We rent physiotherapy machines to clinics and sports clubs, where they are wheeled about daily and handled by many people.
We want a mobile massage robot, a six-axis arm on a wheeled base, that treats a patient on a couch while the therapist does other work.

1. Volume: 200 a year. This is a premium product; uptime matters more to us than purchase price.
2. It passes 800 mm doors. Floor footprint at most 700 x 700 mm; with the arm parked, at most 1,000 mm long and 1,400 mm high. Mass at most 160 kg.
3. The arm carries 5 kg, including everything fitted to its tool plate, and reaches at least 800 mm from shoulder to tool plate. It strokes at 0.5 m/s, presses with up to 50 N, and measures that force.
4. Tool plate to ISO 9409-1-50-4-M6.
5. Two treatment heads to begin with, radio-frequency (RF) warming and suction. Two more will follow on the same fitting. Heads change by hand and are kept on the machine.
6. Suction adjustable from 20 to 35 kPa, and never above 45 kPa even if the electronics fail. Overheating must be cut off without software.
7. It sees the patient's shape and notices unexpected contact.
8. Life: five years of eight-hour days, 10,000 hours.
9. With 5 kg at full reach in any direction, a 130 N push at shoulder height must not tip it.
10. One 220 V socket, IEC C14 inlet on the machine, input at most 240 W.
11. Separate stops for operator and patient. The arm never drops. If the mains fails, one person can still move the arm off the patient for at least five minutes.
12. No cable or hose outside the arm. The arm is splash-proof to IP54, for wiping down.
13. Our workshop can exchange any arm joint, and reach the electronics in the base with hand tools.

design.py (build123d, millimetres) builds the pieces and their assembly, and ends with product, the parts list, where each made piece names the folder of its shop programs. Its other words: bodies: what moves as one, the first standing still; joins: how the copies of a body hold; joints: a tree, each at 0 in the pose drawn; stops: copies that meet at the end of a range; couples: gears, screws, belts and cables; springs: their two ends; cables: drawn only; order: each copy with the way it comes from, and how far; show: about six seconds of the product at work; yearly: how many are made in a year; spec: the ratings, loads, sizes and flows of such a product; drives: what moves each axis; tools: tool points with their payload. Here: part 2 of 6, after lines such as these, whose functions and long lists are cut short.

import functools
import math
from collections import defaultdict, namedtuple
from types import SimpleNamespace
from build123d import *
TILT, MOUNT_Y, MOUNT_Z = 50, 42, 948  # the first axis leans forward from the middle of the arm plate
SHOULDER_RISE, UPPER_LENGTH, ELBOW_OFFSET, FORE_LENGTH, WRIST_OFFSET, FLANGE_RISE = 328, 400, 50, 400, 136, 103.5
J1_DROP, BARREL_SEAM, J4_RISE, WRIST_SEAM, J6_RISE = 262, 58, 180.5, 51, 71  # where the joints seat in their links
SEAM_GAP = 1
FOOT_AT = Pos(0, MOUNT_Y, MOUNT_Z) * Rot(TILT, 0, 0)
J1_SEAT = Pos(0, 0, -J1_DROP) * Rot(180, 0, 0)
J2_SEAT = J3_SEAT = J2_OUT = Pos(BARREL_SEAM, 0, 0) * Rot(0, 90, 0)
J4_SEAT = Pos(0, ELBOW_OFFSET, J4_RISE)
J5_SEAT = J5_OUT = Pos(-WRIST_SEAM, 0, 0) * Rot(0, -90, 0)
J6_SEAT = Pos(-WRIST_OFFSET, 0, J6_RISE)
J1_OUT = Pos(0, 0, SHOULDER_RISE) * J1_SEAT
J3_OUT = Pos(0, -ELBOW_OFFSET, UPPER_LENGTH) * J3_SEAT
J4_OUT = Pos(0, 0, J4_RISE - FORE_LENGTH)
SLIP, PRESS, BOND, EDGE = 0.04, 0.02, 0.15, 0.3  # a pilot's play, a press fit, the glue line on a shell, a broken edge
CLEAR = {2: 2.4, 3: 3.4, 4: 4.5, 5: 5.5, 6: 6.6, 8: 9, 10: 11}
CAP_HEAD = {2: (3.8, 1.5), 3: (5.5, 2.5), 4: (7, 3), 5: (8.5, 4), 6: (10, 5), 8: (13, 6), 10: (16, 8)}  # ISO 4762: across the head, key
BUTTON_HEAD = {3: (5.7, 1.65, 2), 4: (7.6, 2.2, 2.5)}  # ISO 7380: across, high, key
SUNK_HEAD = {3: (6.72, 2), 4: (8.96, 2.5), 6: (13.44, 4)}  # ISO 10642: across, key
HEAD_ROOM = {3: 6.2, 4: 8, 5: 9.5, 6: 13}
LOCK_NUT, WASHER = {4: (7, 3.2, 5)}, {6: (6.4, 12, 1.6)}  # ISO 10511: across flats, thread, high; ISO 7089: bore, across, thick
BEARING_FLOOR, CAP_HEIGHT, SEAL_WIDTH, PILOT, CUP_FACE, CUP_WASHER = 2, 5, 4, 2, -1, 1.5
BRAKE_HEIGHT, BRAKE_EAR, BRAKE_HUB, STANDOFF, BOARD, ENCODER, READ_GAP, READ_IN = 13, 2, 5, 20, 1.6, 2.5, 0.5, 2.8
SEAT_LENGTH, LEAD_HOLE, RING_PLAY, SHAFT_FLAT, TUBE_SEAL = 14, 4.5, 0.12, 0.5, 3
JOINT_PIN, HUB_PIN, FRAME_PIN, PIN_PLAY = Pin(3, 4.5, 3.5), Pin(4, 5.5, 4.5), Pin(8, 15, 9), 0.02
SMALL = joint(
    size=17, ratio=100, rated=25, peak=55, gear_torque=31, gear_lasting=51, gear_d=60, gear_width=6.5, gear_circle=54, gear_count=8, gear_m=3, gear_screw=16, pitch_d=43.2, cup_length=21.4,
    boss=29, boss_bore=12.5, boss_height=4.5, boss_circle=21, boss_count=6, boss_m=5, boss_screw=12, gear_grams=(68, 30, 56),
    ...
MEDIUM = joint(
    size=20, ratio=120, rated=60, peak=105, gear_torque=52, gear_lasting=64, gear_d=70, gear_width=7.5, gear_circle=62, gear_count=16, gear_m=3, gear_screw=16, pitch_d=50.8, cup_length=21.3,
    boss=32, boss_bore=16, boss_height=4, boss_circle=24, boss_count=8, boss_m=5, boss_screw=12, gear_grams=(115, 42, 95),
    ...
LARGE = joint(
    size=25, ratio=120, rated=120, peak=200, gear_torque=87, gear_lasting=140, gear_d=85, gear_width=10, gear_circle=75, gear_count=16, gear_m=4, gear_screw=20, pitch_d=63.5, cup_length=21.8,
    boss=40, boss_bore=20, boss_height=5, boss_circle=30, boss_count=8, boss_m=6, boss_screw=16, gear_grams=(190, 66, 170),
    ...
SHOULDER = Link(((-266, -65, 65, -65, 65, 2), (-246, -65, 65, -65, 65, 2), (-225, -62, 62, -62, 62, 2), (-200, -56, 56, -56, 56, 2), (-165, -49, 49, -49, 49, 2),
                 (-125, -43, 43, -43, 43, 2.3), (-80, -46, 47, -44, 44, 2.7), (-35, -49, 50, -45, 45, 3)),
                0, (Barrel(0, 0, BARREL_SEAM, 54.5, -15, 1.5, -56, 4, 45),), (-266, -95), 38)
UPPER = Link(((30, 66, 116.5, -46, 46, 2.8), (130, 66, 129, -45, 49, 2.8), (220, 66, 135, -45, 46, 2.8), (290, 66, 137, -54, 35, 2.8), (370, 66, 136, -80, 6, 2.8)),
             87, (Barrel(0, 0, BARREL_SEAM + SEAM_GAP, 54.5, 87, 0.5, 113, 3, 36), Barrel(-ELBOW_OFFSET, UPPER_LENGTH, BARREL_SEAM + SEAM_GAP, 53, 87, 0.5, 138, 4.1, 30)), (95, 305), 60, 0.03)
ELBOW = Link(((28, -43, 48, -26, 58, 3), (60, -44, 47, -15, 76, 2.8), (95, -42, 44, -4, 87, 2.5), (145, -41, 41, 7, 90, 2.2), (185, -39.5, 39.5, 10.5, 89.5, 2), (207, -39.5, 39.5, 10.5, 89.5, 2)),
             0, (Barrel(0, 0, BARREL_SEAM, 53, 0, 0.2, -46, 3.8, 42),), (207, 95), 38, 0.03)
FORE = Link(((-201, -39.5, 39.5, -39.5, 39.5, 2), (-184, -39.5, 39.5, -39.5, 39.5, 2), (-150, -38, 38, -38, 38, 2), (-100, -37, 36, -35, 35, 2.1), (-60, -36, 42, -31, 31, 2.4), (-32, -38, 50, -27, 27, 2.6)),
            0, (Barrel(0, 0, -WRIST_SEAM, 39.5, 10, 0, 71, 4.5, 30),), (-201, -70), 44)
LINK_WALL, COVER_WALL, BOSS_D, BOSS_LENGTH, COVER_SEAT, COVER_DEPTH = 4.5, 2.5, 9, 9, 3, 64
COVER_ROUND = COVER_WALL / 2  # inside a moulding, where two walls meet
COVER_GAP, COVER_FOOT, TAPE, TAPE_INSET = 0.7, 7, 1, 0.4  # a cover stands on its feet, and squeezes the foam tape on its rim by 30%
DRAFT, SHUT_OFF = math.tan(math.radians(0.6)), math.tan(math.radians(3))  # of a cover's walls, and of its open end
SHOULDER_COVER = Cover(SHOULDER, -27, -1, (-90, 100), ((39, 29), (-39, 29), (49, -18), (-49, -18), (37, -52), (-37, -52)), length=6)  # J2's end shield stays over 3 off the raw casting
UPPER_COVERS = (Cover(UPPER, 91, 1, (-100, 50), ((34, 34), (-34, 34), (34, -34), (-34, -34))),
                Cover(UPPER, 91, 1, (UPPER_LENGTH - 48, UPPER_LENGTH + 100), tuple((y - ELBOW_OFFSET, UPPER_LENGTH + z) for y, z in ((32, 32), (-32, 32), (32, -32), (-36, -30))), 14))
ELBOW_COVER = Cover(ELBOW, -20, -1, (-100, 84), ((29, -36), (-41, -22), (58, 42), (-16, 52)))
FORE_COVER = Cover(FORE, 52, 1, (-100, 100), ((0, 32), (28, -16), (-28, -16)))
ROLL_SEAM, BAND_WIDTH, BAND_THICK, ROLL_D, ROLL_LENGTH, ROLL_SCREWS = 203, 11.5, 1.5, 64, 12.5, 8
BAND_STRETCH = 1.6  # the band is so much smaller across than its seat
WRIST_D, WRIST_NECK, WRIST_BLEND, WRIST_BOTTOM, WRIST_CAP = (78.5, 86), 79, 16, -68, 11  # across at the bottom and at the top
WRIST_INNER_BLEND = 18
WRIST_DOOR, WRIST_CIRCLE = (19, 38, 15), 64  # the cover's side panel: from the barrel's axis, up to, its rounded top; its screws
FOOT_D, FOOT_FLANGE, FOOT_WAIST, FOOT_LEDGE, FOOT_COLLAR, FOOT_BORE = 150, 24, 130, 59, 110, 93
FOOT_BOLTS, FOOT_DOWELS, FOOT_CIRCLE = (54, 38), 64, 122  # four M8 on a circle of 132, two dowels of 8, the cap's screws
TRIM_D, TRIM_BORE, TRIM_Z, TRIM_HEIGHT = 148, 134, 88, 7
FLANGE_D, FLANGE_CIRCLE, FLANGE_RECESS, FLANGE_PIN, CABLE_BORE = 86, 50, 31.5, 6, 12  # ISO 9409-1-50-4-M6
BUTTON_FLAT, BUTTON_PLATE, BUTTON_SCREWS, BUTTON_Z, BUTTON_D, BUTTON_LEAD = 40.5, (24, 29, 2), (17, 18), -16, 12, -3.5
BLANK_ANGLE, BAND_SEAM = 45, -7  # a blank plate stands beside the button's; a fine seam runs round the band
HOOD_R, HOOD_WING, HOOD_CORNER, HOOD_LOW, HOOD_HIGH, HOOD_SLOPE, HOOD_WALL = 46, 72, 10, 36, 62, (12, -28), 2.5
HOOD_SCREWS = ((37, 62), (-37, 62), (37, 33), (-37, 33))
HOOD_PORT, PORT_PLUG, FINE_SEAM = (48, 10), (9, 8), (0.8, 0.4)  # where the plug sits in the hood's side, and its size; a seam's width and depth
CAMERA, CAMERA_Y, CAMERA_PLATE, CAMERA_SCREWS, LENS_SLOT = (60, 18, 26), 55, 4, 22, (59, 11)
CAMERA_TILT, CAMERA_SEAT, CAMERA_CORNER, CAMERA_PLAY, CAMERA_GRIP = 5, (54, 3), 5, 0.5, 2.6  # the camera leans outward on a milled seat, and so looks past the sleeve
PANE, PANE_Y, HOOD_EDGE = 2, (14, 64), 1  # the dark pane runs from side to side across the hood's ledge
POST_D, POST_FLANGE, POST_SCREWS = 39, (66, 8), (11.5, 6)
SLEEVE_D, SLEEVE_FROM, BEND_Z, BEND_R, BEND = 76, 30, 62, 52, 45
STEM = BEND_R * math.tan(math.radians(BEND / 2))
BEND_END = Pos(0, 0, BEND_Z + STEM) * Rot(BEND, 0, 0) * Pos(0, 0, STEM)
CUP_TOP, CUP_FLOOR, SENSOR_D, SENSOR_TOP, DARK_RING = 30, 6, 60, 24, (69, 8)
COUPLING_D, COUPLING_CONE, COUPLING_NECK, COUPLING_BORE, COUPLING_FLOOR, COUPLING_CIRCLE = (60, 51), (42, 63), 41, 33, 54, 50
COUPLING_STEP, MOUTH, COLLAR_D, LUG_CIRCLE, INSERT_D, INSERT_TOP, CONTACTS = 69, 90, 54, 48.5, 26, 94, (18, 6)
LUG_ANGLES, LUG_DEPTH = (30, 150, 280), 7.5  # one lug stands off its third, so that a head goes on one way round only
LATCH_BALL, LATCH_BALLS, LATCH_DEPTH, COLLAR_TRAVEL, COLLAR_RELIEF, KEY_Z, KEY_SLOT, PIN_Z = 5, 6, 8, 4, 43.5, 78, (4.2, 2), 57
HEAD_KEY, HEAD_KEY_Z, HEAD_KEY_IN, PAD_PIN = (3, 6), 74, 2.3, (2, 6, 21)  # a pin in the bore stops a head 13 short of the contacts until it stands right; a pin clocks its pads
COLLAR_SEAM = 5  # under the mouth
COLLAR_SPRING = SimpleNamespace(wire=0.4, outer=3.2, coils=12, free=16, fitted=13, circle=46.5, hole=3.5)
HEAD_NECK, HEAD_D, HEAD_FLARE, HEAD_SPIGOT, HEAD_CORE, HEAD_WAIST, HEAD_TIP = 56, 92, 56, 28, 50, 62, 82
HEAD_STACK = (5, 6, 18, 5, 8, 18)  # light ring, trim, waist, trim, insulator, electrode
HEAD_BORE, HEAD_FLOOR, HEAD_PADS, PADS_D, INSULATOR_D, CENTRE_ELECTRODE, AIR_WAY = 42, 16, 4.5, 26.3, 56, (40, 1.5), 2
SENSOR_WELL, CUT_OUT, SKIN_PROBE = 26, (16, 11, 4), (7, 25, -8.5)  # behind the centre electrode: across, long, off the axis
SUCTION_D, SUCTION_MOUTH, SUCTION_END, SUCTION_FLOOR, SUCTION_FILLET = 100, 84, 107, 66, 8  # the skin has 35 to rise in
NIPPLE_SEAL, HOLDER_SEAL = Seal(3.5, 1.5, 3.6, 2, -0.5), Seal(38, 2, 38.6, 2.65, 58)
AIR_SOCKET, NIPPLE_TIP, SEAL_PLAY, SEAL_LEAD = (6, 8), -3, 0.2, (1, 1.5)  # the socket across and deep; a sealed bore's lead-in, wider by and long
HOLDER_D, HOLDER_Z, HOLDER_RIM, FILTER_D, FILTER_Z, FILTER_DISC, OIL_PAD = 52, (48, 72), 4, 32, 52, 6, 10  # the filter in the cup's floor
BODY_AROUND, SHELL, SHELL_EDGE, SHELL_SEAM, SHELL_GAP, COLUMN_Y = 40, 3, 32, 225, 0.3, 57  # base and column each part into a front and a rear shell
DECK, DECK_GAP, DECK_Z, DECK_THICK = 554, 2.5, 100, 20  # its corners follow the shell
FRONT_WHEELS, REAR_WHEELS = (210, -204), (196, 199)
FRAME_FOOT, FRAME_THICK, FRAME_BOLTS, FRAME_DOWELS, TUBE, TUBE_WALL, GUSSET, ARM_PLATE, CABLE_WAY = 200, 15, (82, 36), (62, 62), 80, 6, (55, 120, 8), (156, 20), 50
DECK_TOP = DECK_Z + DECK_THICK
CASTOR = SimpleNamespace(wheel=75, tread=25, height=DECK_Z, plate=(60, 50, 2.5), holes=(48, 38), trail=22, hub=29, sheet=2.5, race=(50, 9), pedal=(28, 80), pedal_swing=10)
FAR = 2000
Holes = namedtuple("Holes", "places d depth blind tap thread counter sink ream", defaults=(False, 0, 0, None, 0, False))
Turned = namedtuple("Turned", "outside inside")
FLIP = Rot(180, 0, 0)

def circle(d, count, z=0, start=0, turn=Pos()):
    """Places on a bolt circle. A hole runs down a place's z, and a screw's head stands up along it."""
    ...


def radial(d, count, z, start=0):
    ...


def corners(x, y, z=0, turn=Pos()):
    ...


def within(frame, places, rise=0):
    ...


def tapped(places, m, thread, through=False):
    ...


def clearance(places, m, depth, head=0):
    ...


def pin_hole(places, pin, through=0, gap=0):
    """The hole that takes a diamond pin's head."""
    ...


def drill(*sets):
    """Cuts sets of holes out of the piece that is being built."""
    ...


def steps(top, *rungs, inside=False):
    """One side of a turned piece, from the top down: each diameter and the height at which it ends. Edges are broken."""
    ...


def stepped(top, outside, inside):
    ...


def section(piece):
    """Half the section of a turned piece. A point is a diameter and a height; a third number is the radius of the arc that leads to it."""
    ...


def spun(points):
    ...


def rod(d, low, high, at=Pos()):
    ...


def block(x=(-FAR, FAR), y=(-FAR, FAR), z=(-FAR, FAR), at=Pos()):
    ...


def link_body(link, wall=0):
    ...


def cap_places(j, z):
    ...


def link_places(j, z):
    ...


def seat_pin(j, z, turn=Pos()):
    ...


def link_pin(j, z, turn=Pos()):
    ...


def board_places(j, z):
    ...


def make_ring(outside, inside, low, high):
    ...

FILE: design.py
def make_motor_stator(j):
    with BuildPart() as stator:
        with BuildSketch(Plane.XY.offset(j.motor)):
            Circle((j.gear_d - SLIP) / 2)
            Circle(j.gap_d / 2, mode=Mode.SUBTRACT)
            with PolarLocations(j.gap_d / 2, 18):
                Rectangle(2.4, 1.2, mode=Mode.SUBTRACT)
        extrude(amount=j.stack / 2, both=True)
    return stator.part


def make_motor_windings(j):
    outer, inner = j.gear_d / 2 - j.rim, j.gap_d / 2 + 1.3
    with BuildPart() as windings:
        for side in (-1, 1):
            with BuildSketch(Plane.XY.offset(j.motor + side * j.stack / 2)):
                Circle(outer)
                Circle(inner, mode=Mode.SUBTRACT)
            extrude(amount=side * (j.motor_length - j.stack) / 2)
        ends = windings.edges().filter_by(GeomType.CIRCLE).group_by(Axis.Z)
        chamfer(ends[0] + ends[-1], 1.3)
    return windings.part


def make_motor_rotor(j):
    outer = j.gap_d / 2 - 0.6
    with BuildPart() as rotor:
        revolve(section(stepped(j.motor + j.stack / 2 + 2, ((2 * outer, j.motor - j.stack / 2 - 2),), ((j.rotor_bore, j.motor - j.stack / 2 - 2),))), Axis.Z)
        with Locations((0, 0, j.motor)), PolarLocations(outer, 20):
            Box(4, 0.5, j.stack + 4, mode=Mode.SUBTRACT)  # between the magnets
    return rotor.part


def make_roller_outer(j):
    race, mid, vee, top = j.bearing_pitch + 0.3, BEARING_FLOOR + j.bearing_width / 2, 0.27 * j.bearing_width, j.bearing_top
    with BuildPart() as ring:
        add(spun([(race, BEARING_FLOOR), *steps(top, (j.bearing_d - SLIP / 2, BEARING_FLOOR))[::-1], (race, top), (race, mid + vee), (race + 2 * vee, mid), (race, mid - vee)]))
    return ring.part


def make_roller_inner(j):
    race, mid, vee, top = j.bearing_pitch - 0.5, BEARING_FLOOR + j.bearing_width / 2, 0.27 * j.bearing_width, j.bearing_top
    with BuildPart() as ring:
        add(spun([*steps(top, (j.bearing_bore, BEARING_FLOOR), inside=True), (race, BEARING_FLOOR), (race, mid - vee), (race + 0.7, mid - vee), (race + 0.7 + 2 * vee, mid),
                  (race + 0.7, mid + vee), (race, mid + vee), (race, top)]))
    return ring.part


def make_lip_seal(shaft, across, width):
    with BuildPart() as seal:
        add(spun([(across, 0), (across, width - 0.4), (across - 0.8, width), (shaft + 1.5, width), (shaft - SLIP, 1.2), (shaft + 1.2, 0.6),
                  (shaft + 3, width - 1.2), (across - 2, width - 1.2), (across - 2, 0)]))
    return seal.part


def make_brake_body(j):
    disc, bore, slot, low = j.board_circle - 14, j.encoder_seat + 5, j.rear - BRAKE_HUB / 2, j.rear - BRAKE_HEIGHT
    with BuildPart() as brake:
        add(spun([(j.brake_d, j.rear), (j.brake_d, low), (bore, low), (bore, slot - 1.6), (disc + 1, slot - 1.6), (disc + 1, slot), (bore, slot), (bore, j.rear)]))
        with BuildSketch(Plane.XY.offset(j.rear)):
            with PolarLocations(j.board_circle / 2, 3):
                Circle(3.4)
        extrude(amount=-BRAKE_EAR)
        with BuildSketch(Plane.XY.offset(j.rear - BRAKE_EAR)):
            with PolarLocations(j.board_circle / 2, 3):
                Circle(5.5)
        extrude(amount=BRAKE_EAR - BRAKE_HEIGHT, mode=Mode.SUBTRACT)
        add(rod(LEAD_HOLE + 3, low, j.rear, Pos(-j.lead_circle / 2, 0)), mode=Mode.SUBTRACT)
        drill(clearance(board_places(j, j.rear - BRAKE_EAR), 3, BRAKE_EAR))
    return brake.part


def make_brake_disc(j):
    hub, slot, low = j.ball_inner - 0.3, j.rear - BRAKE_HUB / 2, j.rear - BRAKE_HUB
    with BuildPart() as disc:
        revolve(section(stepped(j.rear + 2, ((hub, slot - 0.1), (j.board_circle - 14, slot - 1.5), (hub, low)), ((j.journal - 1, low),))), Axis.Z)
        add(block((j.flat, j.journal / 2), (-3.5, 3.5), (low, j.rear + 2)))
    return disc.part


def make_read_head(ring_face):
    with BuildPart() as head:
        Box(5, 8, ring_face - READ_GAP - SMALL.board, align=(Align.CENTER, Align.CENTER, Align.MIN))
        chamfer(head.faces().sort_by(Axis.Z)[-1].edges(), 0.4)
    return head.part


# ---------------------------------------------------------------- fasteners
def make_cap_screw(m, length):
    across, key = CAP_HEAD[m]
    with BuildPart() as screw:
        add(spun([(0, m), (0.9 * across, m), (across, 0.9 * m), (across, 0), (m, 0), (m, 0.1 * m - length), (0.8 * m, -length), (0, -length)]))
        with BuildSketch(Plane.XY.offset(m)):
            RegularPolygon(key / 2, 6, major_radius=False)
        extrude(amount=-0.55 * m, mode=Mode.SUBTRACT)
    return screw.part


def make_button_screw(m, length):
    across, high, key = BUTTON_HEAD[m]
    with BuildPart() as screw:
        revolve(section(Turned([(0.5 * across, high), (across, 0.15 * high, 0.6 * across), (across, 0), (m, 0), (m, 0.12 * m - length), (0.76 * m, -length)], [(0, high), (0, -length)])), Axis.Z)
        with BuildSketch(Plane.XY.offset(high)):
            RegularPolygon(key / 2, 6, major_radius=False)
        extrude(amount=-0.6 * high, mode=Mode.SUBTRACT)
    return screw.part


def make_sunk_screw(m, length):
    across, key = SUNK_HEAD[m]
    with BuildPart() as screw:
        add(spun([(0, 0), (across, 0), (m, (m - across) / 2), (m, 0.12 * m - length), (0.76 * m, -length), (0, -length)]))
        with BuildSketch():
            RegularPolygon(key / 2, 6, major_radius=False)
        extrude(amount=-0.4 * m, mode=Mode.SUBTRACT)
    return screw.part


def make_set_screw(m, length):
    with BuildPart() as screw:
        add(spun([(0, 0), (m, 0), (m, 0.12 * m - length), (0.76 * m, -length), (0, -length)]))
        with BuildSketch():
            RegularPolygon(m / 4, 6, major_radius=False)
        extrude(amount=-0.65 * m, mode=Mode.SUBTRACT)
    return screw.part


def make_lock_nut(m):
    flats, thread, high = LOCK_NUT[m]
    with BuildPart() as nut:
        with BuildSketch():
            RegularPolygon(flats / 2, 6, major_radius=False)
        extrude(amount=thread)
        add(spun([(0, thread), (flats - 0.4, thread), (flats - 0.4, high - 0.5), (flats - 1.4, high), (0, high)]))
        Hole(m / 2)
    return nut.part


def make_washer(m):
    bore, across, thick = WASHER[m]
    return make_ring(across, bore, 0, thick)


def standoff_thread(m, length):
    return min(2.5 * m, length - 2)


def make_standoff(m, length):
    with BuildPart() as standoff:
        with BuildSketch():
            RegularPolygon(CAP_HEAD[m][0] / 2, 6, major_radius=False)
        extrude(amount=length)
        add(rod(m, -2 * m, 0))
        add(rod(m, length - standoff_thread(m, length), length), mode=Mode.SUBTRACT)
    return standoff.part


def make_dowel(d, length):
    with BuildPart() as pin:
        Cylinder(d / 2, length, align=(Align.CENTER, Align.CENTER, Align.MIN))
        chamfer(pin.edges().filter_by(GeomType.CIRCLE), d / 10)
    return pin.part


def make_diamond_pin(d, shank, head):
    """The shank lies under z = 0. The head bears on two lands, toward +y and -y."""
    with BuildPart() as pin:
        with BuildSketch():
            Circle((d + PRESS) / 2)
        extrude(amount=-shank)
        with BuildSketch():
            Circle(d / 2)
        extrude(amount=head)
        ends = pin.edges().filter_by(GeomType.CIRCLE).sort_by(Axis.Z)
        chamfer([ends[0], ends[-1]], d / 10)
        with BuildSketch():
            Rectangle(2 * d, 2 * d)
            Polygon((0.4 * d, 0), (d / 6, d / 2), (-d / 6, d / 2), (-0.4 * d, 0), (-d / 6, -d / 2), (d / 6, -d / 2), align=None, mode=Mode.SUBTRACT)
        extrude(amount=head, mode=Mode.SUBTRACT)
    return pin.part


def make_insert(m, length):
    with BuildPart() as insert:
        add(rod(m + 1, -length, 0))
        Hole(m / 2)
    return insert.part


# ================================================================ ARM
def seat_shape(j):
    """The bore that centres a joint's housing."""
    return steps(0, (j.housing_d, -SEAT_LENGTH - 3), (0.1, -SEAT_LENGTH - 4), inside=True)[:2] + [(j.housing_d, -SEAT_LENGTH - 1)]


def seat_holes(j, seat):
    return tapped(within(seat, cap_places(j, 0)), 3, j.cap_screw - j.bearing_top - CAP_HEIGHT + 1), pin_hole(within(seat, seat_pin(j, 0)), JOINT_PIN)


def collar_rungs(j):
    """The room for a joint's output, from the link's flange outward: opening, pilot, skirt."""
    return (j.opening, j.ring_top), (j.ring_d, j.ring_top - PILOT), (j.flange_d + 1, SEAM_GAP)


def collar_holes(j, out):
    back = j.ring_top + j.ring_flange
    return clearance(within(out, link_places(j, back)), j.ring_m, j.ring_flange), pin_hole(within(out, link_pin(j, back)), JOINT_PIN, j.ring_flange)


def bored(side, at):
    return at * spun([(0, side[0][1]), *side, (0, side[-1][1])])


def cut_seat(j, seat):
    add(bored(seat_shape(j), seat), mode=Mode.SUBTRACT)
    drill(*seat_holes(j, seat))


def cut_collar(j, out):
    add(bored(steps(j.ring_top + j.ring_flange, *collar_rungs(j), inside=True), out), mode=Mode.SUBTRACT)
    drill(*collar_holes(j, out))


def cover_places(cover):
    return [Pos(cover.x, y, z) * Rot(0, 90 * cover.side, 0) for y, z in cover.screws]


def slab(*outline):
    """An outline in x and z, carried through along y."""
    return Solid.extrude(Face(Wire.make_polygon([(x, -150, z) for x, z in outline])), (0, 300, 0))


def cover_zone(cover, gap=0):
    near, (low, high), lean = cover.x + cover.side * gap, (cover.z[0] + gap, cover.z[1] - gap), COVER_DEPTH * SHUT_OFF
    far = near + cover.side * COVER_DEPTH
    return slab((near, low), (far, low - lean), (far, high + lean), (near, high))


def cover_bosses(cover):
    return [rod(BOSS_D, -cover.length, 60, place) for place in cover_places(cover)]


def cover_holes(cover):
    return tapped(cover_places(cover), 3, cover.length, True)


def seat_wall(seat, d):
    return rod(d, -SEAT_LENGTH, 30, seat)


@functools.cache
def shoulder_room():
    return link_body(SHOULDER, LINK_WALL).cut(seat_wall(J1_SEAT, 150), seat_wall(J2_SEAT, 118), *cover_bosses(SHOULDER_COVER))


def make_shoulder():
    with BuildPart() as shoulder:
        add(link_body(SHOULDER))
        add([rod(150, 0, 30, J1_SEAT), rod(150, 0, 30, J2_SEAT), cover_zone(SHOULDER_COVER)], mode=Mode.SUBTRACT)
        add(shoulder_room(), mode=Mode.SUBTRACT)
        cut_seat(LARGE, J1_SEAT)
        cut_seat(LARGE, J2_SEAT)
        drill(cover_holes(SHOULDER_COVER))
    return shoulder.part


@functools.cache
def upper_arm_room():
    hubs = [rod(j.flange_d + 20, -30, j.ring_top + j.ring_flange, out) for j, out in ((LARGE, J2_OUT), (MEDIUM, J3_OUT))]
    return link_body(UPPER, LINK_WALL).cut(*hubs, *(block(x=(0, cover.x), z=cover.z) for cover in UPPER_COVERS))


def make_upper_arm():
    with BuildPart() as arm:
        add(link_body(UPPER))
        add([block(x=(0, BARREL_SEAM + SEAM_GAP)), *map(cover_zone, UPPER_COVERS)], mode=Mode.SUBTRACT)
        add(upper_arm_room(), mode=Mode.SUBTRACT)
        cut_collar(LARGE, J2_OUT)
        cut_collar(MEDIUM, J3_OUT)
        drill(*map(cover_holes, UPPER_COVERS))
    return arm.part


ROLL_LIP = ROLL_SEAM - J4_RISE


@functools.cache
def elbow_room():
    return link_body(ELBOW, LINK_WALL).cut(seat_wall(J3_SEAT, 116), rod(100, -SEAT_LENGTH, 40, J4_SEAT), *cover_bosses(ELBOW_COVER))


def make_elbow():
    with BuildPart() as elbow:
        add(link_body(ELBOW))
        add([rod(150, 0, 30, J3_SEAT), block(z=(ROLL_SEAM, FAR)), cover_zone(ELBOW_COVER)], mode=Mode.SUBTRACT)
        add([elbow_room(), rod(SMALL.flange_d + 1, 0, ROLL_LIP, J4_SEAT)], mode=Mode.SUBTRACT)
        cut_seat(MEDIUM, J3_SEAT)
        cut_seat(SMALL, J4_SEAT)
        drill(cover_holes(ELBOW_COVER))
    return elbow.part


ROLL_TOP, BAND_D = SMALL.ring_top + ROLL_LENGTH, 2 * FORE.rows[0][2]


def roll_places(d):
    return radial(d, ROLL_SCREWS, SMALL.ring_top + 5.1)


def roll_adapter_shape():
    return stepped(ROLL_TOP, ((ROLL_D - SLIP, SMALL.ring_top - PILOT),), collar_rungs(SMALL)[:2])


def roll_adapter_holes():
    return (clearance(link_places(SMALL, ROLL_TOP), 3, ROLL_LENGTH, ROLL_LENGTH - SMALL.ring_flange), pin_hole(link_pin(SMALL, SMALL.ring_top, FLIP), JOINT_PIN),
            tapped(roll_places(ROLL_D), 4, (ROLL_D - SMALL.opening) / 2 + 0.3, True))


def make_roll_adapter():
    with BuildPart() as adapter:
        revolve(section(roll_adapter_shape()), Axis.Z)
        drill(*roll_adapter_holes())
    return adapter.part


def make_seam_band():
    with BuildPart() as band:
        with BuildSketch():
            Circle(BAND_D / 2)
            Circle((BAND_D - BAND_STRETCH) / 2 - BAND_THICK, mode=Mode.SUBTRACT)
        extrude(amount=BAND_WIDTH)
    return band.part


@functools.cache
def forearm_room():
    return link_body(FORE, LINK_WALL).cut(seat_wall(J5_SEAT, 88), rod(100, 0, ROLL_TOP + 4, J4_OUT), *cover_bosses(FORE_COVER))


def forearm_roll_holes():
    return Holes(within(J4_OUT, roll_places(BAND_D - 2 * BAND_THICK)), CLEAR[4], 7, sink=SUNK_HEAD[4][0] + 0.6)


def make_forearm():
    end = SMALL.ring_top
    with BuildPart() as forearm:
        add(link_body(FORE))
        add([rod(120, 0, 30, J5_SEAT), rod(100, 0, end + BAND_WIDTH, J4_OUT) - rod(BAND_D - 2 * BAND_THICK, end, 60, J4_OUT), cover_zone(FORE_COVER)], mode=Mode.SUBTRACT)
        add([forearm_room(), bored(steps(ROLL_TOP + 5, (ROLL_D - 8, ROLL_TOP), (ROLL_D, end), inside=True), J4_OUT)], mode=Mode.SUBTRACT)
        cut_seat(SMALL, J5_SEAT)
        drill(cover_holes(FORE_COVER), forearm_roll_holes())
    return forearm.part


# skin(depth): the solid so far under the surface; side(gap): what lies so far beyond the seat; corner: the radius round a flat floor
Moulded = namedtuple("Moulded", "skin side bosses places corner", defaults=(0,))


def tapered(d, low, high, at):
    return at * spun([(0, low), (d, low), (d + 2 * DRAFT * (high - low), high), (0, high)])


def link_cover_shape(cover):
    places = cover_places(cover)
    return Moulded(functools.partial(link_body, cover.link), functools.partial(cover_zone, cover), [tapered(cover.boss, -1, COVER_DEPTH, place) for place in places], places)


def cover_hollow(shape):
    hollow = shape.skin(COVER_WALL).cut(*shape.bosses)
    return hollow.fillet(shape.corner, hollow.faces().sort_by(Axis.Z)[0].edges()) if shape.corner else hollow


def cover_feet(shape, play=0):
    return [rod(COVER_FOOT + play, -play, COVER_GAP + play, place) for place in shape.places]

def make_cover(shape):
    with BuildPart() as shell:
        add(shape.skin(0))
        add(shape.side(COVER_GAP), mode=Mode.INTERSECT)
        add(cover_hollow(shape), mode=Mode.SUBTRACT)
        add(cover_feet(shape))
        add([tapered(HEAD_ROOM[3], COVER_SEAT, 55, place) for place in shape.places], mode=Mode.SUBTRACT)
        drill(clearance(within(Pos(), shape.places, COVER_SEAT), 3, COVER_SEAT))
    return shell.part


def make_cover_tape(shape):  # off the roll, stuck round the cover's rim and drawn at its free thickness
    with BuildPart() as tape:
        add(shape.skin(TAPE_INSET))
        add(shape.side(COVER_GAP - TAPE), mode=Mode.INTERSECT)
        add(shape.side(COVER_GAP), mode=Mode.SUBTRACT)
        add([shape.skin(COVER_WALL), *cover_feet(shape, 0.4)], mode=Mode.SUBTRACT)
    return tape.part


WRIST_AXIS = Pos(-WRIST_OFFSET, 0, 0)
WRIST_FLANGE = SMALL.ring_top + SMALL.ring_flange


def wrist_barrel(low, high, wall=0):
    across = [WRIST_D[0] + (WRIST_D[1] - WRIST_D[0]) * (z - WRIST_BOTTOM) / (J6_RISE - WRIST_BOTTOM) - 2 * wall for z in (low, high)]
    return WRIST_AXIS * Rot(0, 0, 180) * spun([(0, low), (across[0], low), (across[1], high), (0, high)])


@functools.cache
def wrist_body(past=0):
    with BuildPart() as body:
        add([wrist_barrel(WRIST_BOTTOM - past, J6_RISE + past), rod(WRIST_NECK, SEAM_GAP - past, WRIST_OFFSET - WRIST_SEAM, J5_OUT)])
        fillet(body.edges().filter_by(GeomType.BSPLINE), WRIST_BLEND)
    return body.part


def wrist_cover_places():
    return within(WRIST_AXIS, [p for k, p in enumerate(circle(WRIST_CIRCLE, 4, WRIST_BOTTOM, 0, FLIP)) if k != 2])


def wrist_cover_zone(gap=0):
    low, bottom, door, top = WRIST_BOTTOM - 4 * WRIST_CAP, WRIST_BOTTOM - gap, -WRIST_OFFSET - WRIST_DOOR[0] - gap, WRIST_DOOR[1] - gap
    zone = slab((0, low), (0, bottom), (door, bottom), (door - SHUT_OFF * (top - bottom), top), (2 * door, top), (2 * door, low))
    return zone.fillet(WRIST_DOOR[2] - gap, zone.edges().group_by(Axis.Z)[-1].sort_by(Axis.X)[-1:])


@functools.cache
def wrist_room():
    """It follows the blend between neck and barrel, so that the wall stays even there."""
    bosses = [rod(BOSS_D, -BOSS_LENGTH, 20, place) for place in wrist_cover_places()]
    neck = rod(WRIST_NECK - 2 * LINK_WALL - 2, WRIST_FLANGE, WRIST_OFFSET - WRIST_SEAM, J5_OUT)
    room = wrist_barrel(WRIST_BOTTOM - 10, J6_RISE - SEAT_LENGTH, LINK_WALL).fuse(neck)
    return room.fillet(WRIST_INNER_BLEND, room.edges().filter_by(GeomType.BSPLINE)).cut(*bosses)


def make_wrist():
    with BuildPart() as wrist:
        add(wrist_body())
        add([wrist_room(), wrist_cover_zone(), rod(SMALL.ring_d + 1, WRIST_FLANGE, 150, J5_OUT)], mode=Mode.SUBTRACT)
        cut_collar(SMALL, J5_OUT)
        cut_seat(SMALL, J6_SEAT)
        drill(tapped(wrist_cover_places(), 3, BOSS_LENGTH, True))
    return wrist.part


def wrist_cover_skin(depth):
    with BuildPart() as barrel:
        add(wrist_barrel(WRIST_BOTTOM - WRIST_CAP + depth, J6_RISE, depth))
        if not depth:
            chamfer(barrel.edges().group_by(Axis.Z)[0], 1)
    return barrel.part


def wrist_cover_shape():
    places = wrist_cover_places()
    return Moulded(wrist_cover_skin, wrist_cover_zone, [tapered(BOSS_D + 1.5, 0, WRIST_CAP, place) for place in places], places, COVER_ROUND)


FOOT_SEAT = SHOULDER_RISE - J1_DROP


def foot_bolts(z):
    return corners(*FOOT_BOLTS, z, FLIP)


def foot_dowels(z, turn=Pos()):
    return circle(2 * FOOT_DOWELS, 2, z, 0, turn)


def arm_foot_shape():
    j = LARGE
    return stepped(FOOT_SEAT - SEAM_GAP, ((FOOT_COLLAR, FOOT_LEDGE), (FOOT_WAIST, FOOT_FLANGE), (FOOT_D, 0)),
                   ((j.flange_d + 1, FOOT_SEAT - j.ring_top + PILOT), (j.ring_d, FOOT_SEAT - j.ring_top), (j.opening, FOOT_SEAT - j.ring_top - j.ring_flange), (FOOT_BORE, 0)))


def arm_foot_holes():
    return (tapped(foot_bolts(0), 8, 17), Holes(foot_dowels(0, FLIP), 8.02, 11, True, ream=True), tapped(circle(FOOT_CIRCLE, 4, FOOT_LEDGE, 45), 3, 8), *collar_holes(LARGE, J1_OUT))


def make_arm_foot():
    with BuildPart() as foot:
        revolve(section(arm_foot_shape()), Axis.Z)
        drill(*arm_foot_holes())
    return foot.part


def trim_ring_shape():
    top, r = TRIM_Z + TRIM_HEIGHT, 4
    return Turned([(TRIM_D - 2 * r, top), (TRIM_D, top - r, r), (TRIM_D, TRIM_Z + 1), (TRIM_D - 2, TRIM_Z)], steps(top, (TRIM_BORE, TRIM_Z), inside=True))


def make_trim_ring():
    with BuildPart() as ring:
        revolve(section(trim_ring_shape()), Axis.Z)
    return ring.part


# ================================================================ FLANGE AND TOOL
FLANGE_BACK = SMALL.ring_top + J6_RISE - FLANGE_RISE  # the face that lies on the torque ring
BUTTON_AT = Pos(BUTTON_FLAT, 0, BUTTON_Z) * Rot(0, 90, 0) * Rot(0, 0, 90)
BLANK_AT = Rot(0, 0, BLANK_ANGLE) * BUTTON_AT


def flange_places(z):
    return circle(FLANGE_CIRCLE, 4, z, 45)


def flange_pin(z):
    return circle(FLANGE_CIRCLE, 1, z, -90)


def button_places(z):
    return corners(BUTTON_SCREWS[0] / 2, BUTTON_SCREWS[1] / 2, z)


def tool_flange_shape():
    low = J6_RISE - FLANGE_RISE
    (opening, _), *collar = collar_rungs(SMALL)
    return stepped(0, ((FLANGE_D, low + SEAM_GAP),), ((FLANGE_RECESS, -5), (CABLE_BORE, FLANGE_BACK + 1.5), (opening, FLANGE_BACK), *((d, low + z) for d, z in collar)))


def tool_flange_holes():
    """Along the axis, on the button's flat, the small port in the band, and the hole for the joint's pin."""
    return ((clearance(link_places(SMALL, 0), 3, -FLANGE_BACK, -FLANGE_BACK - SMALL.ring_flange), tapped(flange_places(0), 6, -FLANGE_BACK, True), Holes(flange_pin(0), FLANGE_PIN, 6.5, True, ream=True)),
            (tapped(within(BUTTON_AT, button_places(0)), 2, 5), Holes([Pos(BUTTON_FLAT, 0, BUTTON_LEAD) * Rot(0, 90, 0)], 2.6, BUTTON_FLAT - FLANGE_RECESS / 2 + 0.5)),
            (Holes(radial(FLANGE_D, 1, BUTTON_Z, 150), 4, 2.5, True),), (pin_hole(link_pin(SMALL, FLANGE_BACK, FLIP), JOINT_PIN),))


def make_tool_flange():
    with BuildPart() as flange:
        revolve(section(tool_flange_shape()), Axis.Z)
        add(rod(FLANGE_D + 2, -FINE_SEAM[0] / 2, FINE_SEAM[0] / 2, Pos(0, 0, BAND_SEAM)) - rod(FLANGE_D - 2 * FINE_SEAM[1], -FAR, 0), mode=Mode.SUBTRACT)
        add([block(z=(0, FLANGE_D), at=flat) for flat in (BUTTON_AT, BLANK_AT)], mode=Mode.SUBTRACT)
        with BuildSketch(Plane.YZ.offset(BUTTON_FLAT)), Locations((0, (BUTTON_Z + BUTTON_LEAD) / 2)):  # a channel for the button's lead
            SlotCenterToCenter(BUTTON_LEAD - BUTTON_Z, 3, 90)
        extrude(amount=-1.5, mode=Mode.SUBTRACT)
        drill(*sum(tool_flange_holes(), ()), tapped(within(BLANK_AT, button_places(0)), 2, 5))
    return flange.part


def make_button_plate(blank=False):
    with BuildPart() as plate:
        with BuildSketch():
            RectangleRounded(*BUTTON_PLATE[:2], 2)
            if not blank:
                Circle(1.5, mode=Mode.SUBTRACT)
            with GridLocations(*BUTTON_SCREWS, 2, 2):
                Circle(CLEAR[2] / 2, mode=Mode.SUBTRACT)
        extrude(amount=BUTTON_PLATE[2])
    return plate.part


def make_guide_button():
    with BuildPart() as button:
        add(spun([(0, 0), (BUTTON_D, 0), (BUTTON_D, 1.2), (BUTTON_D - 2, 1.2), (BUTTON_D - 2, 0.8), (BUTTON_D - 3, 0.8), (BUTTON_D - 4, 1.8), (0, 1.8)]))
    return button.part


HOOD_PORT_AT = Pos(HOOD_R, *HOOD_PORT) * Rot(0, 90, 0) * Rot(0, 0, 90)
CAMERA_AT = Pos(0, *CAMERA_SEAT) * Rot(-CAMERA_TILT, 0, 0)


def hood_outline(inset=0):
    with BuildSketch() as outline:
        with BuildLine():
            r = HOOD_R - inset
            CenterArc((0, 0), r, 180, 180)
            FilletPolyline((r, 0), (r, HOOD_WING - inset), (-r, HOOD_WING - inset), (-r, 0), radius=HOOD_CORNER - inset)
        make_face()
    return outline.sketch


def hood_places(z):
    return [Pos(x, y, z) * FLIP for x, y in HOOD_SCREWS]


def camera_places(z):
    return [CAMERA_AT * Pos(x, 0, z) * FLIP for x in (-CAMERA_SCREWS, CAMERA_SCREWS)]


def camera_holes():
    """Spot faces seat the screws square to the camera."""
    return clearance(camera_places(-CAMERA_PLATE), 3, CAMERA_PLATE, CAMERA_PLATE - CAMERA_GRIP)


def camera_plate_blank():
    with BuildPart() as blank:
        extrude(hood_outline(HOOD_WALL + 0.3), CAMERA_PLATE)
        drill(Holes([Pos(0, 0, CAMERA_PLATE)], FLANGE_RECESS + 0.3, CAMERA_PLATE), clearance(flange_places(CAMERA_PLATE), 6, CAMERA_PLATE),
              Holes(flange_pin(CAMERA_PLATE), FLANGE_PIN + 0.3, CAMERA_PLATE), clearance(hood_places(0), 3, CAMERA_PLATE))
    return blank.part


def make_camera_plate():
    with BuildPart() as plate:
        add(camera_plate_blank())
        with BuildSketch(Plane(CAMERA_AT)):
            RectangleRounded(CAMERA[0] + 2 * CAMERA_PLAY, CAMERA[1] + 2 * CAMERA_PLAY, CAMERA_CORNER + CAMERA_PLAY)
        extrude(amount=CAMERA_PLATE, mode=Mode.SUBTRACT)
        drill(camera_holes())
    return plate.part


def make_camera_hood():
    bore, ledge = SLEEVE_D - 2 * HOOD_WALL, SLEEVE_FROM - 3
    with BuildPart() as hood:
        extrude(hood_outline(), HOOD_HIGH)
        chamfer(hood.edges().filter_by(Axis.Z, reverse=True), HOOD_EDGE)
        with BuildSketch(Plane.YZ):
            Polygon((HOOD_SLOPE[1], HOOD_HIGH), (HOOD_SLOPE[0], HOOD_LOW), (2 * HOOD_WING, HOOD_LOW), (2 * HOOD_WING, 2 * HOOD_HIGH), (HOOD_SLOPE[1], 2 * HOOD_HIGH), align=None)
        extrude(amount=2 * HOOD_R, both=True, mode=Mode.SUBTRACT)
        extrude(hood_outline(HOOD_WALL), HOOD_LOW - PANE - HOOD_WALL, mode=Mode.SUBTRACT)
        add([rod(SLEEVE_D + 5, ledge, HOOD_LOW - 1), *(rod(BOSS_D + 1, CAMERA_PLATE - HOOD_LOW + 1, 0, place) for place in hood_places(CAMERA_PLATE))])
        add([rod(bore, 0, HOOD_HIGH), rod(SLEEVE_D + 2 * BOND, SLEEVE_FROM, HOOD_HIGH)], mode=Mode.SUBTRACT)
        add(block(y=(PANE_Y[0] - BOND, PANE_Y[1] + BOND), z=(HOOD_LOW - PANE, HOOD_HIGH)), mode=Mode.SUBTRACT)
        with BuildSketch(Plane.XY.offset(HOOD_LOW)), Locations((0, CAMERA_Y)):
            SlotOverall(*LENS_SLOT)
        extrude(amount=-PANE - HOOD_WALL, mode=Mode.SUBTRACT)
        extrude(Pos(0, 0, CAMERA_PLATE) * (hood_outline(-1) - hood_outline(FINE_SEAM[1])), FINE_SEAM[0], mode=Mode.SUBTRACT)
        with BuildSketch(Plane(HOOD_PORT_AT)):
            RectangleRounded(*PORT_PLUG, 1.5)
        extrude(amount=-HOOD_WALL, mode=Mode.SUBTRACT)
        drill(Holes(hood_places(CAMERA_PLATE), 4, 8))
    return hood.part


def make_port_plug():
    with BuildPart() as plug:
        with BuildSketch():
            RectangleRounded(*PORT_PLUG, 1.5)
        extrude(amount=-HOOD_WALL - 1)
        with BuildSketch():
            RectangleRounded(PORT_PLUG[0] + 1.5, PORT_PLUG[1] + 1.5, 2)
        extrude(amount=0.8)
    return plug.part


def make_camera_window():
    with BuildPart() as pane:
        with BuildSketch():
            with Locations((0, sum(PANE_Y) / 2)):
                Rectangle(2 * HOOD_R, PANE_Y[1] - PANE_Y[0])
            Circle(SLEEVE_D / 2 + 2 * BOND, mode=Mode.SUBTRACT)
        extrude(amount=PANE)
    return pane.part


def make_depth_camera():
    with BuildPart() as camera:
        with BuildSketch(Plane(CAMERA_AT)):
            RectangleRounded(*CAMERA[:2], CAMERA_CORNER)
        extrude(amount=CAMERA[2])
        drill(Holes([CAMERA_AT * Pos(x, 0, CAMERA[2]) for x in (-21, -7, 7, 21)], 7, 1), Holes(camera_places(0), 3, 6))
    return camera.part


POST_FACE = BEND_END * Pos(0, 0, -STEM)
POST_TOP = BEND_Z + STEM + POST_D / 2 + 0.5


def adapter_post_shape():
    return stepped(POST_TOP, ((POST_D, CAMERA_PLATE + POST_FLANGE[1]), (POST_FLANGE[0], CAMERA_PLATE), (FLANGE_RECESS - SLIP, -PILOT)), ((CABLE_BORE, -PILOT),))


def adapter_post_holes():
    under = Pos(0, 0, CAMERA_PLATE) * FLIP
    return (clearance(circle(FLANGE_CIRCLE, 4, CAMERA_PLATE, 45, FLIP), 6, POST_FLANGE[1]), Holes([Pos(0, -FLANGE_CIRCLE / 2) * under], FLANGE_PIN + 0.03, POST_FLANGE[1], ream=True),
            tapped(within(POST_FACE, corners(*POST_SCREWS)), 4, 8.6), Holes(radial(POST_D, 1, 22, 90), 6, (POST_D - CABLE_BORE) / 2 + 1.5))


def make_adapter_post():
    with BuildPart() as post:
        revolve(section(adapter_post_shape()), Axis.Z)
        add(block(z=(0, FAR), at=POST_FACE), mode=Mode.SUBTRACT)
        drill(*adapter_post_holes())
    return post.part


def make_elbow_sleeve():
    with BuildPart() as sleeve:
        with BuildSketch(Plane.XY.offset(BEND_Z)) as ring:
            Circle(SLEEVE_D / 2)
            Circle(SLEEVE_D / 2 - HOOD_WALL, mode=Mode.SUBTRACT)
        revolve(axis=Axis((0, -BEND_R, BEND_Z), (1, 0, 0)), revolution_arc=BEND)
        extrude(ring.sketch, SLEEVE_FROM - BEND_Z)
        add(rod(SLEEVE_D + 2, BEND_Z - FINE_SEAM[0], BEND_Z) - rod(SLEEVE_D - 2 * FINE_SEAM[1], 0, FAR), mode=Mode.SUBTRACT)
    return sleeve.part


def sensor_cup_shape():
    spigot, lip = SLEEVE_D - 2 * HOOD_WALL - 1, 0.3
    rim = [(SLEEVE_D - 5, CUP_TOP), (SLEEVE_D - 3, CUP_TOP - 1), (SLEEVE_D, CUP_TOP / 2)]
    return Turned(rim + steps(CUP_TOP / 2, (SLEEVE_D, lip), (spigot, -3), (POST_D - 1, -STEM))[2:], steps(CUP_TOP, (SENSOR_D + 2, CUP_FLOOR), (CABLE_BORE, -STEM), inside=True))


def sensor_cup_holes():
    return (clearance(corners(*POST_SCREWS, -STEM, FLIP), 4, STEM + CUP_FLOOR),)


def make_sensor_cup():
    with BuildPart() as cup:
        revolve(section(sensor_cup_shape()), Axis.Z)
        drill(*sensor_cup_holes())
    return cup.part


SENSOR_SEAT = SENSOR_TOP - 8


def make_force_sensor():  # its hub is fixed, its rim carries the coupling
    with BuildPart() as sensor:
        revolve(section(stepped(SENSOR_TOP, ((SENSOR_D, CUP_FLOOR + 1), (POST_D - 1, CUP_FLOOR)), ((POST_D - 1, SENSOR_TOP - PILOT), (CABLE_BORE, CUP_FLOOR)))), Axis.Z)
        drill(clearance(corners(*POST_SCREWS, SENSOR_TOP), 4, SENSOR_TOP - CUP_FLOOR, SENSOR_TOP - SENSOR_SEAT), Holes(coupling_places(SENSOR_TOP), 4, 10))
    return sensor.part


def coupling_places(z, turn=Pos()):
    return circle(COUPLING_CIRCLE, 4, z, 45, turn)


def latch_places(d):
    return radial(d, LATCH_BALLS, MOUTH - LATCH_DEPTH)


def key_place(d):
    """A set screw in the collar runs in a slot of the neck: it keeps the collar on, and keeps it from turning."""
    return radial(d, 1, KEY_Z, 90)


def pin_place(d):
    """A long set screw pins the insert and the contact block in the body."""
    return radial(d, 1, PIN_Z, 270)


def head_key_place(d):
    return radial(d, 1, HEAD_KEY_Z, 270)


COUPLING_SEAT = SENSOR_TOP + 14


def coupling_body_shape():
    (low, high), (wide, narrow) = COUPLING_CONE, COUPLING_D
    neck = steps(MOUTH, (COUPLING_NECK - 2 * SLIP, COUPLING_STEP), (narrow, high))[:5]
    foot = steps(low, (wide, SENSOR_TOP), (POST_D - 1 - SLIP, SENSOR_TOP - 1.5))[2:]
    return Turned([*neck, (narrow, high), (wide, low), *foot], steps(MOUTH, (COUPLING_BORE, COUPLING_FLOOR), (CABLE_BORE, SENSOR_TOP - 1.5), inside=True))


def coupling_body_holes():
    """A ball's hole ends in a lip, which keeps the ball in while no head is fitted."""
    wall, balls, cone = (COUPLING_NECK - COUPLING_BORE) / 2, latch_places(COUPLING_NECK), COUPLING_D[1] + 4
    return (clearance(coupling_places(SENSOR_TOP, FLIP), 4, COUPLING_SEAT - SENSOR_TOP), Holes(balls, LATCH_BALL - 0.5, wall + 0.5), Holes(balls, LATCH_BALL + 0.1, wall - 0.5, True),
            tapped(pin_place(cone), 3, (cone - COUPLING_BORE) / 2 + 0.3, True), Holes(head_key_place(COUPLING_NECK), HEAD_KEY[0], wall + 0.3, ream=True))


def key_slot():
    """The heights between which the slot's cutter runs."""
    play = (KEY_SLOT[0] - 4) / 2
    return KEY_Z - COLLAR_TRAVEL + play, KEY_Z - play


def make_coupling_body():
    low, high = key_slot()
    with BuildPart() as body:
        revolve(section(coupling_body_shape()), Axis.Z)
        with BuildSketch(Plane.XY.offset(COUPLING_SEAT)), PolarLocations(COUPLING_CIRCLE / 2 + 6, 4, 45):  # scallops for the screws' heads
            SlotCenterToCenter(12, HEAD_ROOM[4])
        extrude(amount=COUPLING_STEP - COUPLING_SEAT, mode=Mode.SUBTRACT)
        with BuildSketch(Plane.XZ.offset(-COUPLING_NECK / 2)), Locations((0, (low + high) / 2)):
            SlotCenterToCenter(high - low, KEY_SLOT[0], 90)
        extrude(amount=KEY_SLOT[1], mode=Mode.SUBTRACT)
        drill(*coupling_body_holes())
    return body.part


COLLAR_TOP, COLLAR_LOW, COLLAR_ROOF = MOUTH - 0.3, COUPLING_STEP - 1, COUPLING_STEP + COLLAR_TRAVEL + 0.2  # a head bears on the neck, not on the collar


def coupling_collar_shape():
    """Its bore holds the balls in; pulled back, it lets them out along a ramp of 30 degrees."""
    land = MOUTH - LATCH_DEPTH + 1.3
    ramp = land + (COLLAR_RELIEF - COUPLING_NECK) / 2 / math.tan(math.radians(30))
    return Turned([(COLLAR_D - 1, COLLAR_TOP), (COLLAR_D, COLLAR_TOP - 0.5), (COLLAR_D, COLLAR_LOW + 0.5), (COLLAR_D - 1, COLLAR_LOW)],
                  [*steps(COLLAR_TOP, (COLLAR_RELIEF, ramp), inside=True)[:2], (COLLAR_RELIEF, ramp), (COUPLING_NECK, land),
                   *steps(land, (COUPLING_NECK, COLLAR_ROOF), (COUPLING_D[1] + 0.2, COLLAR_LOW), inside=True)[2:]])


def lug_places(z, turn=Pos()):
    return [circle(LUG_CIRCLE, 1, z, angle, turn)[0] for angle in LUG_ANGLES]


def spring_places(z, turn=Pos()):
    return circle(COLLAR_SPRING.circle, 3, z, 0, turn)


def coupling_collar_holes():
    return (Holes(lug_places(COLLAR_TOP), 3, LUG_DEPTH + 0.5, True, ream=True), Holes(spring_places(COLLAR_ROOF, FLIP), COLLAR_SPRING.hole, COUPLING_STEP + COLLAR_SPRING.fitted - COLLAR_ROOF - 0.1, True),
            tapped(key_place(COLLAR_D), 4, (COLLAR_D - COUPLING_NECK) / 2 + 0.3, True))


def make_coupling_collar():
    with BuildPart() as collar:
        revolve(section(coupling_collar_shape()), Axis.Z)
        add(rod(COLLAR_D + 2, -FINE_SEAM[0] / 2, FINE_SEAM[0] / 2, Pos(0, 0, MOUTH - COLLAR_SEAM)) - rod(COLLAR_D - 2 * FINE_SEAM[1], 0, MOUTH), mode=Mode.SUBTRACT)
        drill(*coupling_collar_holes())
    return collar.part


def make_collar_spring():
    return make_ring(COLLAR_SPRING.outer, COLLAR_SPRING.outer - 2 * COLLAR_SPRING.wire, 0, COLLAR_SPRING.fitted)


def make_latch_ball():
    with BuildPart() as ball:
        Sphere(LATCH_BALL / 2)
    return ball.part


def coupling_insert_shape():
    top = INSERT_TOP
    return Turned([(INSERT_D - 3, top), (INSERT_D, top - 1.5), *steps(top, (INSERT_D, COUPLING_FLOOR + 6), (COUPLING_BORE - 2 * SLIP, COUPLING_FLOOR))[2:]],
                  steps(top, (CONTACTS[0], COUPLING_FLOOR), inside=True))


def coupling_insert_holes():
    return (Holes(pin_place(COUPLING_BORE), 3.1, (COUPLING_BORE - CONTACTS[0]) / 2 + 0.3),)


def make_coupling_insert():
    with BuildPart() as insert:
        revolve(section(coupling_insert_shape()), Axis.Z)
        drill(*coupling_insert_holes())
    return insert.part


def sealed_bore(top, *rungs):
    """Steps inside a turned piece; an O-ring slides into the first."""
    (wider, long), d = SEAL_LEAD, rungs[0][0]
    return [(d + wider, top), (d, top - long), *steps(top, *rungs, inside=True)[2:]]


def make_contact_block():
    air = sealed_bore(INSERT_TOP, (AIR_SOCKET[0], INSERT_TOP - AIR_SOCKET[1]), (AIR_WAY, COUPLING_FLOOR))  # suction passes through the middle
    with BuildPart() as contacts:
        revolve(section(Turned(steps(INSERT_TOP, (CONTACTS[0] - 2 * SLIP, COUPLING_FLOOR)), air)), Axis.Z)
        with Locations((0, 0, INSERT_TOP)), PolarLocations(5.5, 6):  # a head presses these in by 0.7
            Cylinder(0.9, 1.2, align=(Align.CENTER, Align.CENTER, Align.MIN))
        drill(Holes(pin_place(CONTACTS[0]), 3.1, 2))
    return contacts.part


def make_dark_ring():  # a gap seal: it stays clear of the cup, or it would carry load past the force sensor
    with BuildPart() as ring:
        with BuildSketch():
            Circle(DARK_RING[0] / 2)
            Circle(COUPLING_D[0] / 2 + 0.05, mode=Mode.SUBTRACT)
        extrude(amount=DARK_RING[1])
    return ring.part


# ---------------------------------------------------------------- the RF head and the suction head; z = 0 is the shoulder that meets the coupling. The two other heads are left out
HEAD_LEVELS = [HEAD_FLARE + sum(HEAD_STACK[:k]) for k in range(len(HEAD_STACK) + 1)]
HEAD_GROOVE = (1.2, 4.5)  # deep, wide: the balls of the latch run in here
CORE_TOP, HEAD_END, LAMP_Z, RING_LEAD_Z, PADS_BACK = HEAD_LEVELS[4] + 5, HEAD_LEVELS[6], sum(HEAD_LEVELS[:2]) / 2, HEAD_LEVELS[5] + 2.5, HEAD_PADS + BOARD


def head_body_shape(suction=False):
    top = SUCTION_FLOOR if suction else CORE_TOP
    spigot, mid = COUPLING_BORE - SLIP, (HEAD_NECK + HEAD_D) / 2
    bend = ((mid - HEAD_NECK) ** 2 / 4 + 20 ** 2) / (mid - HEAD_NECK)
    flare = [(HEAD_D, HEAD_FLARE), (HEAD_D, 48), (mid, 28, bend), (HEAD_NECK, 8, -bend), (HEAD_NECK, 1), (HEAD_NECK - 2, 0), (spigot, 0), (spigot, 3 - HEAD_SPIGOT), (spigot - 3, -HEAD_SPIGOT)]
    bores = (HEAD_BORE, HEAD_FLOOR), (CABLE_BORE, PADS_BACK), (INSERT_D + 0.5, -HEAD_SPIGOT)
    return Turned(steps(top, (HEAD_CORE - SLIP, HEAD_FLARE), (HEAD_D, 0))[:3] + flare, sealed_bore(top, *bores) if suction else steps(top, *bores, inside=True))


HEAD_SLOT, SLOT_END = HEAD_KEY[0] + 0.2, HEAD_KEY_Z - MOUTH + 0.5  # it takes the coupling's key


def pad_pin(z, turn=Pos()):
    return circle(PAD_PIN[2], 1, z, 90, turn)


def head_body_holes(suction=False):
    """The coupling's lugs take the head's torque; the RF head's lamps shine out through the core; a pin clocks the pads."""
    lamps = [] if suction else [Holes(radial(HEAD_CORE, 8, LAMP_Z), 3.5, (HEAD_CORE - HEAD_BORE) / 2 + 0.3)]
    return Holes(lug_places(0, FLIP), 3.2, 6.5, True), *lamps, Holes(pad_pin(PADS_BACK, FLIP), PAD_PIN[0], PAD_PIN[1], True, ream=True)


def make_head_body(suction=False):
    with BuildPart() as body:
        revolve(section(head_body_shape(suction)), Axis.Z)
        add(rod(HEAD_NECK, -LATCH_DEPTH - HEAD_GROOVE[1] / 2, -LATCH_DEPTH + HEAD_GROOVE[1] / 2) - rod(COUPLING_BORE - 2 * HEAD_GROOVE[0], -HEAD_SPIGOT, 0), mode=Mode.SUBTRACT)
        with BuildSketch(Plane.XZ), Locations((0, -HEAD_SPIGOT)):
            SlotCenterToCenter(2 * (HEAD_SPIGOT + SLOT_END), HEAD_SLOT, 90)
        extrude(amount=COUPLING_BORE, mode=Mode.SUBTRACT)
        drill(*head_body_holes(suction))
    return body.part


def head_ring_shape(k):
    """The rings on the head's core: light ring, upper trim, waist, lower trim."""
    low, high = HEAD_LEVELS[k:k + 2]
    outside = [steps(high, (HEAD_D, low)), [(HEAD_D - 8, high), (HEAD_D - 2, high - 3), (HEAD_D - 2, low)],
               [(HEAD_WAIST + 6, high), (HEAD_WAIST + 6, low, -15)], [(HEAD_TIP - 2, high), (HEAD_TIP - 2, low + 2), (HEAD_TIP - 6, low)]][k]
    return Turned(outside, steps(high, (HEAD_CORE, low), inside=True))


def trim_pockets():
    """Four small pockets stand square on the upper trim's bevel."""
    return Holes(circle(HEAD_D - 5, 4, HEAD_LEVELS[2] - 1.5, 45, Rot(0, 45, 0)), 3, 1, True)


def make_head_ring(k, *pockets):
    with BuildPart() as ring:
        revolve(section(head_ring_shape(k)), Axis.Z)
        drill(*pockets)
    return ring.part


def head_insulator_shape():
    """It keeps the two electrodes from each other and from the head's metal."""
    across, thick = CENTRE_ELECTRODE
    return stepped(HEAD_END, ((INSULATOR_D - SLIP, HEAD_LEVELS[5]), (HEAD_TIP, HEAD_LEVELS[4])),
                   ((across + 2 * BOND, HEAD_END - thick), (SENSOR_WELL, HEAD_END - 7), (HEAD_BORE, CORE_TOP), (HEAD_CORE, HEAD_LEVELS[4])))


def head_insulator_holes():
    return (Holes(radial(INSULATOR_D, 1, RING_LEAD_Z), 3, (INSULATOR_D - HEAD_BORE) / 2 + 0.3),)


def make_head_insulator():
    with BuildPart() as insulator:
        revolve(section(head_insulator_shape()), Axis.Z)
        drill(*head_insulator_holes())
    return insulator.part


def head_electrode_shape():
    low, high = HEAD_LEVELS[5:7]
    return Turned([(HEAD_TIP - 20, high), (HEAD_TIP, high - 10, 10), (HEAD_TIP, low + 0.5), (HEAD_TIP - 1, low)], steps(high, (INSULATOR_D, low + 5), (INSULATOR_D + 8, low), inside=True))


def make_head_electrode():
    with BuildPart() as electrode:
        revolve(section(head_electrode_shape()), Axis.Z)
    return electrode.part


def make_head_centre_electrode():
    with BuildPart() as electrode:
        with BuildSketch(Plane.XY.offset(HEAD_END)):
            Circle(CENTRE_ELECTRODE[0] / 2)
        extrude(amount=-CENTRE_ELECTRODE[1])
    return electrode.part


def make_head_contact_pads(air=False):
    with BuildPart() as pads:
        with BuildSketch(Plane.XY.offset(HEAD_PADS)):
            Circle(PADS_D / 2)
        extrude(amount=BOARD)
        if air:
            Hole(AIR_SOCKET[0] / 2)
        drill(Holes(pad_pin(PADS_BACK), PAD_PIN[0] + 0.1, BOARD))
    return pads.part


def make_skin_sensor(d, long, off):  # it lies on the back of the centre electrode
    with BuildPart() as sensor:
        with BuildSketch(Plane.XY.offset(HEAD_END - CENTRE_ELECTRODE[1])), Locations((0, off)):
            Circle(d / 2)
        extrude(amount=-long)
        chamfer(sensor.edges().group_by(Axis.Z)[0], 0.8)
    return sensor.part

def suction_cup_shape():
    lip, low = (SUCTION_D - SUCTION_MOUTH) / 4 - 0.5, HEAD_FLARE
    return Turned([(SUCTION_D - 2 * lip, SUCTION_END), (SUCTION_D, SUCTION_END - lip, lip), (SUCTION_D, low + 14), (HEAD_D, low)],
                  [(SUCTION_MOUTH + 2 * lip, SUCTION_END), (SUCTION_MOUTH, SUCTION_END - lip, -lip), (SUCTION_MOUTH, SUCTION_FLOOR + SUCTION_FILLET),
                   (SUCTION_MOUTH - 2 * SUCTION_FILLET, SUCTION_FLOOR, SUCTION_FILLET), *steps(SUCTION_FLOOR, (HEAD_CORE, low), inside=True)])


def make_suction_cup():
    with BuildPart() as cup:
        revolve(section(suction_cup_shape()), Axis.Z)
    return cup.part


def seal_groove(seal):
    return rod(HEAD_D, seal.z - seal.width / 2, seal.z + seal.width / 2) - rod(seal.groove, -FAR, FAR)


def make_o_ring(seal):
    with BuildPart() as ring:
        Torus((seal.bore + seal.cord) / 2, seal.cord / 2)
    return ring.part


def air_nipple_shape():
    """It enters the contact block's socket by 7 and seals on its wall, whatever end float the latch leaves."""
    top = HEAD_FLOOR + 2
    return Turned(steps(top, (CABLE_BORE + 2, HEAD_FLOOR), (CABLE_BORE - SLIP, PADS_BACK + 0.4), (AIR_SOCKET[0] - SEAL_PLAY, NIPPLE_TIP)), [(AIR_WAY, top), (AIR_WAY, NIPPLE_TIP)])


def make_air_nipple():
    with BuildPart() as nipple:
        revolve(section(air_nipple_shape()), Axis.Z)
        add(seal_groove(NIPPLE_SEAL), mode=Mode.SUBTRACT)
    return nipple.part


def filter_holder_shape():
    """After each patient it is pulled out by its rim and washed, and gets a new disc and pad."""
    (low, top), r = HOLDER_Z, HOLDER_RIM / 2
    outside = steps(top, (HOLDER_D, top - HOLDER_RIM), (HEAD_BORE + 4, SUCTION_FLOOR), (HEAD_BORE - SEAL_PLAY, low))
    inside = steps(top, (FILTER_D, FILTER_Z), (FILTER_D - 6, low), inside=True)
    return Turned([(HOLDER_D - 2 * r, top), (HOLDER_D, top - r, r), *outside[2:]], [(FILTER_D + 2 * r, top), (FILTER_D, top - r, -r), *inside[2:]])


def make_filter_holder():
    with BuildPart() as holder:
        revolve(section(filter_holder_shape()), Axis.Z)
        add(seal_groove(HOLDER_SEAL), mode=Mode.SUBTRACT)
    return holder.part


def make_filter_disc(thick, tight):
    with BuildPart() as disc:
        with BuildSketch():
            Circle((FILTER_D + tight) / 2)
        extrude(amount=thick)
    return disc.part


def make_head_lamp_ring():
    return make_ring(HEAD_BORE - 2 * SLIP, HEAD_BORE - 4, *HEAD_LEVELS[:2])


# ================================================================ FRAME
COLUMN_AT = Pos(0, COLUMN_Y, 0)
FRAME_TOP = DECK_TOP + FRAME_THICK
PLATE_UNDER = FOOT_AT * Pos(0, 0, -ARM_PLATE[1])
TUBE_TOP = PLATE_UNDER.position.Z + (COLUMN_Y - PLATE_UNDER.position.Y) * math.tan(math.radians(TILT))
REAR_CASTORS = corners(*REAR_WHEELS, DECK_Z)[:2]
FRONT_CASTORS = [Pos(side * FRONT_WHEELS[0], FRONT_WHEELS[1], DECK_Z) * Rot(0, 0, 90) for side in (-1, 1)]


def castor_bolts(z):
    return [at * place for at in REAR_CASTORS + FRONT_CASTORS for place in corners(CASTOR.holes[0] / 2, CASTOR.holes[1] / 2, z - DECK_Z, FLIP)]
